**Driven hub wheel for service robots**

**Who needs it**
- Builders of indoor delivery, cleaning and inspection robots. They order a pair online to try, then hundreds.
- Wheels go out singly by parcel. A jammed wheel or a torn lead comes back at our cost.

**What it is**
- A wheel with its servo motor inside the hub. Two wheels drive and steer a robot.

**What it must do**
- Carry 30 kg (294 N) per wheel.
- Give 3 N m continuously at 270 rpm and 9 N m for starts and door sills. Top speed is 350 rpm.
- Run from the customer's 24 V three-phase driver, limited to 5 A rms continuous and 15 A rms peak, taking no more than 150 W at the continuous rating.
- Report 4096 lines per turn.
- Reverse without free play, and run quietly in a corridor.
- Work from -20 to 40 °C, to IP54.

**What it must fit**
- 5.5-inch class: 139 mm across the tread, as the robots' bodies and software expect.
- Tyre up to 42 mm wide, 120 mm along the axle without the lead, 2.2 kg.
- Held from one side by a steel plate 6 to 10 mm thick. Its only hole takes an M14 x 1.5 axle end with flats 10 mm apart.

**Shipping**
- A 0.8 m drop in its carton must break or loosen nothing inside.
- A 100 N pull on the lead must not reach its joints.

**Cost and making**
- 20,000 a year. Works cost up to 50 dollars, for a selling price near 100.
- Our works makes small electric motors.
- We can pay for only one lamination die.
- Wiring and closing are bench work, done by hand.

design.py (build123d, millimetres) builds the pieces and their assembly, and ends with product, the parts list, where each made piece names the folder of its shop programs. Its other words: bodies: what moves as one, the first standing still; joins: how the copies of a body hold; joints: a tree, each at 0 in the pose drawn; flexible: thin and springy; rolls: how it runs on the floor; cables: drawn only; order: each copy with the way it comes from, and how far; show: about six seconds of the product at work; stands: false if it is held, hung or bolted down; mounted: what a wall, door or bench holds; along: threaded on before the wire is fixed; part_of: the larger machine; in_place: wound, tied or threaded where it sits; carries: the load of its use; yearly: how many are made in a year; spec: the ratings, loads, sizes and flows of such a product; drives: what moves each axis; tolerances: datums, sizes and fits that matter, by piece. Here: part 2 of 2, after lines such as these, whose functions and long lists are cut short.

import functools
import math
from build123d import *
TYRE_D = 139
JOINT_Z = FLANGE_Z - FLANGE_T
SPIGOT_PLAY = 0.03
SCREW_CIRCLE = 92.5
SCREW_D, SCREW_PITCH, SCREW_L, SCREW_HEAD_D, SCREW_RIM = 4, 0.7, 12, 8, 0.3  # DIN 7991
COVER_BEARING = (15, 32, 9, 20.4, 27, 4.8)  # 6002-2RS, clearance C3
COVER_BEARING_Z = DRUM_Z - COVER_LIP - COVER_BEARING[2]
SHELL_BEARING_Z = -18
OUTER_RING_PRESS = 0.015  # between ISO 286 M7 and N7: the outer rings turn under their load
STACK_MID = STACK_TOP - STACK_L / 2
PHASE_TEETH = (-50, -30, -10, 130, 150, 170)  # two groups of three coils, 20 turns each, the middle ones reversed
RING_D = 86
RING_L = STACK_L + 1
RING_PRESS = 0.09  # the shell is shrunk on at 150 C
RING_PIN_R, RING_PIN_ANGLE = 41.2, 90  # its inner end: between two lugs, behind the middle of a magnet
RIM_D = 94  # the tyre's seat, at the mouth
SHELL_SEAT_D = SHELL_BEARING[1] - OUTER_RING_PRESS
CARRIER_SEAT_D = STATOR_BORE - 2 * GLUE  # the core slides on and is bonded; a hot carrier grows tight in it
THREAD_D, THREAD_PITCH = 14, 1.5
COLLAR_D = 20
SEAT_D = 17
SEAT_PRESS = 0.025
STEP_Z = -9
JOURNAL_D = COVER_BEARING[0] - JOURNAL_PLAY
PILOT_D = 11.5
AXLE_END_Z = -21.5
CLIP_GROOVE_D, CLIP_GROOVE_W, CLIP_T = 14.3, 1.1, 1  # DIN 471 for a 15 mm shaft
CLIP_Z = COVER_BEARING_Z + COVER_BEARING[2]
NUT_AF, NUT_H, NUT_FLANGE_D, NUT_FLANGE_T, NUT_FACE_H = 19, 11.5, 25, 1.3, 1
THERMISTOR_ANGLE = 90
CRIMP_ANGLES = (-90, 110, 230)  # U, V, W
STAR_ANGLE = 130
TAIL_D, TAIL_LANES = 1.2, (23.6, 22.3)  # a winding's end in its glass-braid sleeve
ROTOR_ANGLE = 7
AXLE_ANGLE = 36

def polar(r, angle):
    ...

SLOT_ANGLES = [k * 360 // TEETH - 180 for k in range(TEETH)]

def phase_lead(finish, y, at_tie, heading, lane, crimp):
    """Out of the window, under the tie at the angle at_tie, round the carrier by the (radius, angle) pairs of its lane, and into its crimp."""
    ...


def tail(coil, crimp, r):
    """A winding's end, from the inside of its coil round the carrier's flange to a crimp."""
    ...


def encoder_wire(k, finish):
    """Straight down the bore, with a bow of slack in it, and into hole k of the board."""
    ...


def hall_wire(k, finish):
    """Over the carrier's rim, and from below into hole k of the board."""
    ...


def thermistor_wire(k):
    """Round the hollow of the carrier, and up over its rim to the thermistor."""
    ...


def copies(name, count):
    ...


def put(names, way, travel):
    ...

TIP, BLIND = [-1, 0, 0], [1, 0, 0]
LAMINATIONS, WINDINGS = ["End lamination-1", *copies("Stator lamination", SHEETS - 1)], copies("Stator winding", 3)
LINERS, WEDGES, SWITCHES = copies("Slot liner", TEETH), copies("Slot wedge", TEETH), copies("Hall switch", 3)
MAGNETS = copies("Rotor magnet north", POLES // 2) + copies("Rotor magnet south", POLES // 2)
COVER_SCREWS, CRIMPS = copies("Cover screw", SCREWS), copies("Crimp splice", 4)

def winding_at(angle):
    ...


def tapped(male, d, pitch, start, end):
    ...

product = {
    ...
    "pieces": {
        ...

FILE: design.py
        "Retaining ring": {"bought": "inverted retaining ring (circlip) AV 15 x 1, for a DIN 471 groove", "material": "spring steel", "finish": "steel", "grams": 0.8, "flexible": True},
        "Ring pin": {"bought": "ISO2338 3x6"},
        "Cover screw": {"bought": "DIN 7991 countersunk screw M4 x 12 with Torx recess, 8.8, with thread lock", "material": "steel", "finish": "blackened steel", "grams": 1.3,
                        "threads": [tapped(True, SCREW_D, SCREW_PITCH, [0, 0, (SCREW_D - SCREW_HEAD_D) / 2], [0, 0, SCREW_RIM - SCREW_L])]},
        "Axle nut": {"bought": "serrated flange axle nut M14 x 1.5, 19 across flats, 11.5 high", "material": "steel", "finish": "zinc steel", "grams": 17,
                     "threads": [tapped(False, THREAD_D, THREAD_PITCH, [0, 0, 0], [0, 0, NUT_H])]},
        "Grommet": {"bought": "nylon cable grommet for a 7.8 mm hole", "material": "PA6", "finish": "black plastic", "grams": 0.1},
        "Cable tie": {"bought": "heat-stabilised nylon cable tie 1.8 x 100", "material": "PA6", "finish": "white plastic", "grams": 0.2, "flexible": True},
        "Hall switch": {"bought": "SS41F bipolar Hall sensor, TO-92S, 5 V", "material": "epoxy", "finish": "black plastic", "grams": 0.1},
        "Thermistor": {"bought": "NTC thermistor 10 k, epoxy bead, 150 C", "material": "epoxy", "finish": "black plastic", "grams": 0.1},
        "Crimp splice": {"bought": "closed-end crimp terminal 0.5 to 1.75 mm2, 15 A, in a glass-braid sleeve", "material": "copper", "finish": "white plastic", "grams": 0.5},
        "Heat sign": {"bought": "hot-surface warning label ISO 7010-W017, triangle of 25 mm, polyester, for 120 C", "material": "PET", "finish": "yellow plastic", "grams": 0.04},
        # Guard and lead are drawn, and weighed, as far as they lie in the axle. The guard runs on for 20 mm, and the lead for 600 mm to three
        # bullet terminals and a keyed 12-way plug, whose housing is put on after cover, washer and nut have passed over it
        "Lead guard": {"bought": "cable bend guard, close-wound stainless wire 0.7, 8 mm outside", "material": "stainless steel 304", "finish": "nickel", "grams": 1.4},
        "Motor lead": {"bought": "hub motor cable 6.4 mm, 3 x 0.75 + 12 x 0.08 mm2, FEP cores for 200 C, silicone sheath", "material": "silicone", "finish": "black rubber", "grams": 4},
    },
    "bodies": {
        "stator": ["Axle-1"],
        "wheel": ["Rotor shell-1", "Tyre-1", "Rotor flux ring-1", "Ring pin-1", "Magnet comb-1", *MAGNETS, "Shield cup-1", "Magnet bush-1", "Encoder magnet-1",
                  "Shell bearing outer ring-1", "Cover bearing outer ring-1", "Cover-1", *COVER_SCREWS, "Label-1", "Heat sign-1"],
    },
    "joins": [
        ["Stator carrier-1", "Axle-1", "press"],  # centred by the ground seat, driven by the knurl, kept between the collar and a retaining ring
        *[[sheet, before, "press"] for before, sheet in zip(LAMINATIONS, LAMINATIONS[1:])],  # interlocked in the die
        *[[name, "Stator carrier-1", "glue"] for name in LAMINATIONS],  # retaining compound for 175 C; the tabs carry the torque
        # Varnish bonds insulation and windings to the whole stack, and epoxy holds what lies on the coils; each is listed with one neighbour
        ["End insulator-1", LAMINATIONS[0], "glue"],
        ["End insulator-2", LAMINATIONS[-1], "glue"],
        *[[name, LAMINATIONS[0], "glue"] for name in LINERS],
        *[[name, winding_at(a + 10), "glue"] for name, a in zip(WEDGES, SLOT_ANGLES)],
        *[[name, "End insulator-1", "glue"] for name in WINDINGS],
        *[[name, winding_at(a), "glue"] for name, a in zip(CRIMPS, (*CRIMP_ANGLES, STAR_ANGLE))],
        ["Thermistor-1", winding_at(THERMISTOR_ANGLE), "glue"],
        ["Board liner-1", WINDINGS[0], "glue"],  # it lies on coils of all three phases
        ["Hall board-1", "Board liner-1", "glue"],
        *[[name, "Hall board-1", "solder"] for name in SWITCHES],
        ["Lead guard-1", "Axle-1", "glue"],
        ["Motor lead-1", "Lead guard-1", "glue"],  # potted over its whole length in the bore, which seals it and takes the pull
        ["Grommet-1", "Axle-1", "glue"],
        ["Cable tie-1", "Stator carrier-1", "tie"],
        ["Encoder holder-1", "Axle-1", "glue"],
        ["Encoder board-1", "Encoder holder-1", "glue"],
        *[[name, "Axle-1", "snap"] for name in copies("Retaining ring", 2)],
        ["Rotor flux ring-1", "Rotor shell-1", "press"],  # a shrink fit: the ring drops into the heated shell
        ["Ring pin-1", "Rotor shell-1", "press"],
        ["Ring pin-1", "Rotor flux ring-1", "press"],
        ["Magnet comb-1", "Rotor shell-1", "glue"],
        *[[name, "Rotor flux ring-1", "glue"] for name in MAGNETS],
        ["Tyre-1", "Rotor shell-1", "glue"],
        ["Shield cup-1", "Rotor shell-1", "glue"],
        ["Magnet bush-1", "Shield cup-1", "glue"],
        ["Encoder magnet-1", "Magnet bush-1", "glue"],
        # Both outer rings are also bonded with retaining compound, since their seats grow when hot
        ["Cover bearing outer ring-1", "Cover-1", "press"],
        ["Shell bearing outer ring-1", "Rotor shell-1", "press"],
        ["Label-1", "Cover-1", "glue"],
        ["Heat sign-1", "Rotor shell-1", "glue"],
        # The cover is only screwed on. A bead of silicone in the chamfer round its spigot seals it, and is not drawn
    ],
    "joints": [{"name": "wheel", "type": "hinge", "on": "stator", "moves": "wheel", "at": [0, 0, TYRE_D / 2], "axis": [1, 0, 0]}],
    "drives": [{"joint": "wheel", "by": ["Stator winding-1", "Rotor flux ring-1"], "rated": 3, "peak": 9, "speed": 2100, "brake": False}],
    "rolls": {"along": [0, 1, 0], "wheels": [["wheel", "Tyre-1"]], "driven_by": "wheel"},  # the robot's bracket, clamped between washer and nut, holds the axle and is left out
    "carries": [{"on": ["Tyre-1"], "newtons": 294, "way": [0, 0, 1]}],  # the floor's push under 30 kg
    # The servo driver, with its fuse and stop circuit, is a unit of its own on the robot; every core reaches it in the motor lead.
    # Power: three phases from the driver's 24 V bridge, 5 A rated, 15 A peak. Bullet terminals, 0.75 mm2 cores, crimps 1 to 3, windings, star crimp 4.
    # Sensors: 5 V, 60 mA from the driver on pins 11 and 12 of the plug, from where a pair of cores goes to each board.
    # Encoder: A and B on pins 1 and 3 to the driver's encoder input; pin 10 starts the chip's self-calibration on the test stand.
    # Hall switches V, W, U on pins 7 to 9, and the thermistor on 5 and 6, to the driver's inputs.
    # The cores go in with bare ends and are soldered through the boards' holes: the coil heads reach 130 C, too hot for plugs.
    "cables": [
        phase_lead("yellow plastic", 0, -4, -22, ((20.7, -30), (19.6, -72)), CRIMP_ANGLES[0]),
        phase_lead("green plastic", 1.75, 14, 44, ((19, 36), (19, 92)), CRIMP_ANGLES[1]),
        phase_lead("blue plastic", -1.75, -14, -44, ((19, -36), (17.7, -70), (18.5, -111)), CRIMP_ANGLES[2]),
        *[tail(PHASE_TEETH[0] + 120 * k, crimp, TAIL_LANES[0]) for k, crimp in enumerate(CRIMP_ANGLES)],
        *[tail((PHASE_TEETH[-1] + 120 * k) % 360, STAR_ANGLE, TAIL_LANES[k > 0]) for k in range(3)],
        *[hall_wire(k, f"{colour} plastic") for k, colour in enumerate(("blue", "red", "green", "yellow", "black"))],
        *[encoder_wire(k, f"{colour} plastic") for k, colour in enumerate(("grey", "orange", "red", "black", "brown"))],
        thermistor_wire(0), thermistor_wire(1),
    ],
    "order": [
        {"group": "core", "steps": [{"put": [LAMINATIONS[0]]}, *[put(name, BLIND, 5) for name in LAMINATIONS[1:]]]},
        {"group": "wound stator", "steps": [
            {"put": ["Stator carrier-1"]},
            *[put(name, BLIND, 40) for name in ("End insulator-1", "@core", "End insulator-2")],
            put(LINERS, BLIND, 40),
            *[{"put": [name], "in_place": "wound"} for name in WINDINGS],
            put(WEDGES, BLIND, 45)]},
        {"group": "sensor strip", "steps": [{"put": ["Hall board-1"]}, put(SWITCHES, BLIND, 10)]},
        {"group": "stator", "steps": [
            {"put": ["Axle-1"]},
            put("Lead guard-1", TIP, 20),
            put("Motor lead-1", TIP, 50),  # its cores are drawn out of the open window, and the grommet goes over them
            put("Grommet-1", [0, *polar(1, 180 - AXLE_ANGLE)], 10),
            put("@wound stator", BLIND, 45),
            put("Retaining ring-2", BLIND, 20),
            put("Wave washer-1", BLIND, 20),
            {"put": ["Cable tie-1"], "in_place": "tied"},
            put("Encoder holder-1", BLIND, 10),
            put("Encoder board-1", BLIND, 10),  # it goes over its five cores, which are soldered from the chip's side
            put("Board liner-1", TIP, 60),
            put("@sensor strip", TIP, 65),
            put(["Thermistor-1", *CRIMPS], TIP, 60)]},
        {"group": "cover", "steps": [{"put": ["Cover-1"]}, put(["Cover bearing inner ring-1", "Cover bearing outer ring-1"], BLIND, 25)]},
        {"put": ["Rotor shell-1"]},
        put("Rotor flux ring-1", TIP, 40),
        put("Ring pin-1", [0, *polar(1, 180 - ROTOR_ANGLE - RING_PIN_ANGLE)], 12),
        put("Magnet comb-1", TIP, 50),
        put(MAGNETS, TIP, 40),
        put("Shield cup-1", TIP, 55),
        put("Magnet bush-1", TIP, 55),
        put("Encoder magnet-1", TIP, 55),
        put(["Shell bearing inner ring-1", "Shell bearing outer ring-1"], TIP, 40),
        put("Tyre-1", TIP, 45),
        put("@stator", TIP, 55),  # on a guide, since the magnets pull hard
        put("@cover", TIP, 65),
        put(COVER_SCREWS, TIP, 25),
        put("Retaining ring-1", TIP, 45),
        put("Label-1", TIP, 10),
        put("Heat sign-1", BLIND, 10),
        put("Axle washer-1", TIP, 40),
        put("Axle nut-1", TIP, 35),
    ],
    "tolerances": {
        "Axle": {"general": "ISO 2768-mK", "datums": [[0, COLLAR_D / 2 - 1, COVER_BEARING_Z], [0, JOURNAL_D / 2, COVER_BEARING_Z + 4]],
                 "features": [{"at": [0, JOURNAL_D / 2, COVER_BEARING_Z + 4], "size": "js5", "ra": 0.4},
                              {"at": [0, JOURNAL_D / 2, SHELL_BEARING_Z + 4], "size": "js5", "position": 0.01, "ra": 0.4},
                              {"at": [0, (SEAT_D + SEAT_PRESS) / 2, STEP_Z + 4], "size": "js5", "position": 0.01},
                              {"at": [0, PILOT_D / 2, AXLE_END_Z + 1], "size": "h7", "position": 0.02},
                              {"at": [0, CLIP_GROOVE_D / 2 + 0.2, CLIP_Z + CLIP_GROOVE_W], "place": 0.05},
                              {"at": [0, JOURNAL_D / 2 + 0.2, STEP_Z], "place": 0.05}]},
        "Cover": {"datums": [[0, SCREW_CIRCLE / 2, JOINT_Z], [(RING_D - SPIGOT_PLAY) / 2, 0, JOINT_Z - 1]],
                  "features": [{"at": [(COVER_BEARING[1] - OUTER_RING_PRESS) / 2, 0, COVER_BEARING_Z + 4], "size": "JS7", "position": 0.03, "ra": 1.6},
                               {"at": [(RING_D - SPIGOT_PLAY) / 2, 0, JOINT_Z - 1], "size": "h7"}]},
        "Rotor shell": {"datums": [[0, RIM_D / 2 - 1, JOINT_Z], [RING_D / 2, 0, JOINT_Z - 2]],
                        "features": [{"at": [SHELL_SEAT_D / 2, 0, SHELL_BEARING_Z + 1], "size": "JS7", "position": 0.03, "ra": 1.6},
                                     {"at": [RING_D / 2, 0, STACK_MID], "size": "JS7"}]},
        "Rotor flux ring": {"features": [{"at": [(RING_D + RING_PRESS) / 2, 0, RING_L / 2], "size": "js7"}]},
        "Stator carrier": {"features": [{"at": [0, SEAT_D / 2, STEP_Z + 4], "size": "JS6"}, {"at": [0, CARRIER_SEAT_D / 2, STACK_MID], "size": "js7"}]},
        "together": [["Rotor shell", "Rotor flux ring"]],
    },
    "show": [{"move": {"wheel": 360}, "seconds": 2.5}, {"move": {"wheel": 270}, "seconds": 1}, {"move": {"wheel": 0}, "seconds": 2.5}],
    "spec": {"size": [None, TYRE_D, TYRE_D], "grams": 2000, "volts": 24, "watts": 150, "ip": 54, "rpm": 350, "celsius": [-20, 40],
             "mates": [["Axle-1", "M14x1.5"]], "loads": [{"joint": "wheel", "newton_metres": 9}]},
}
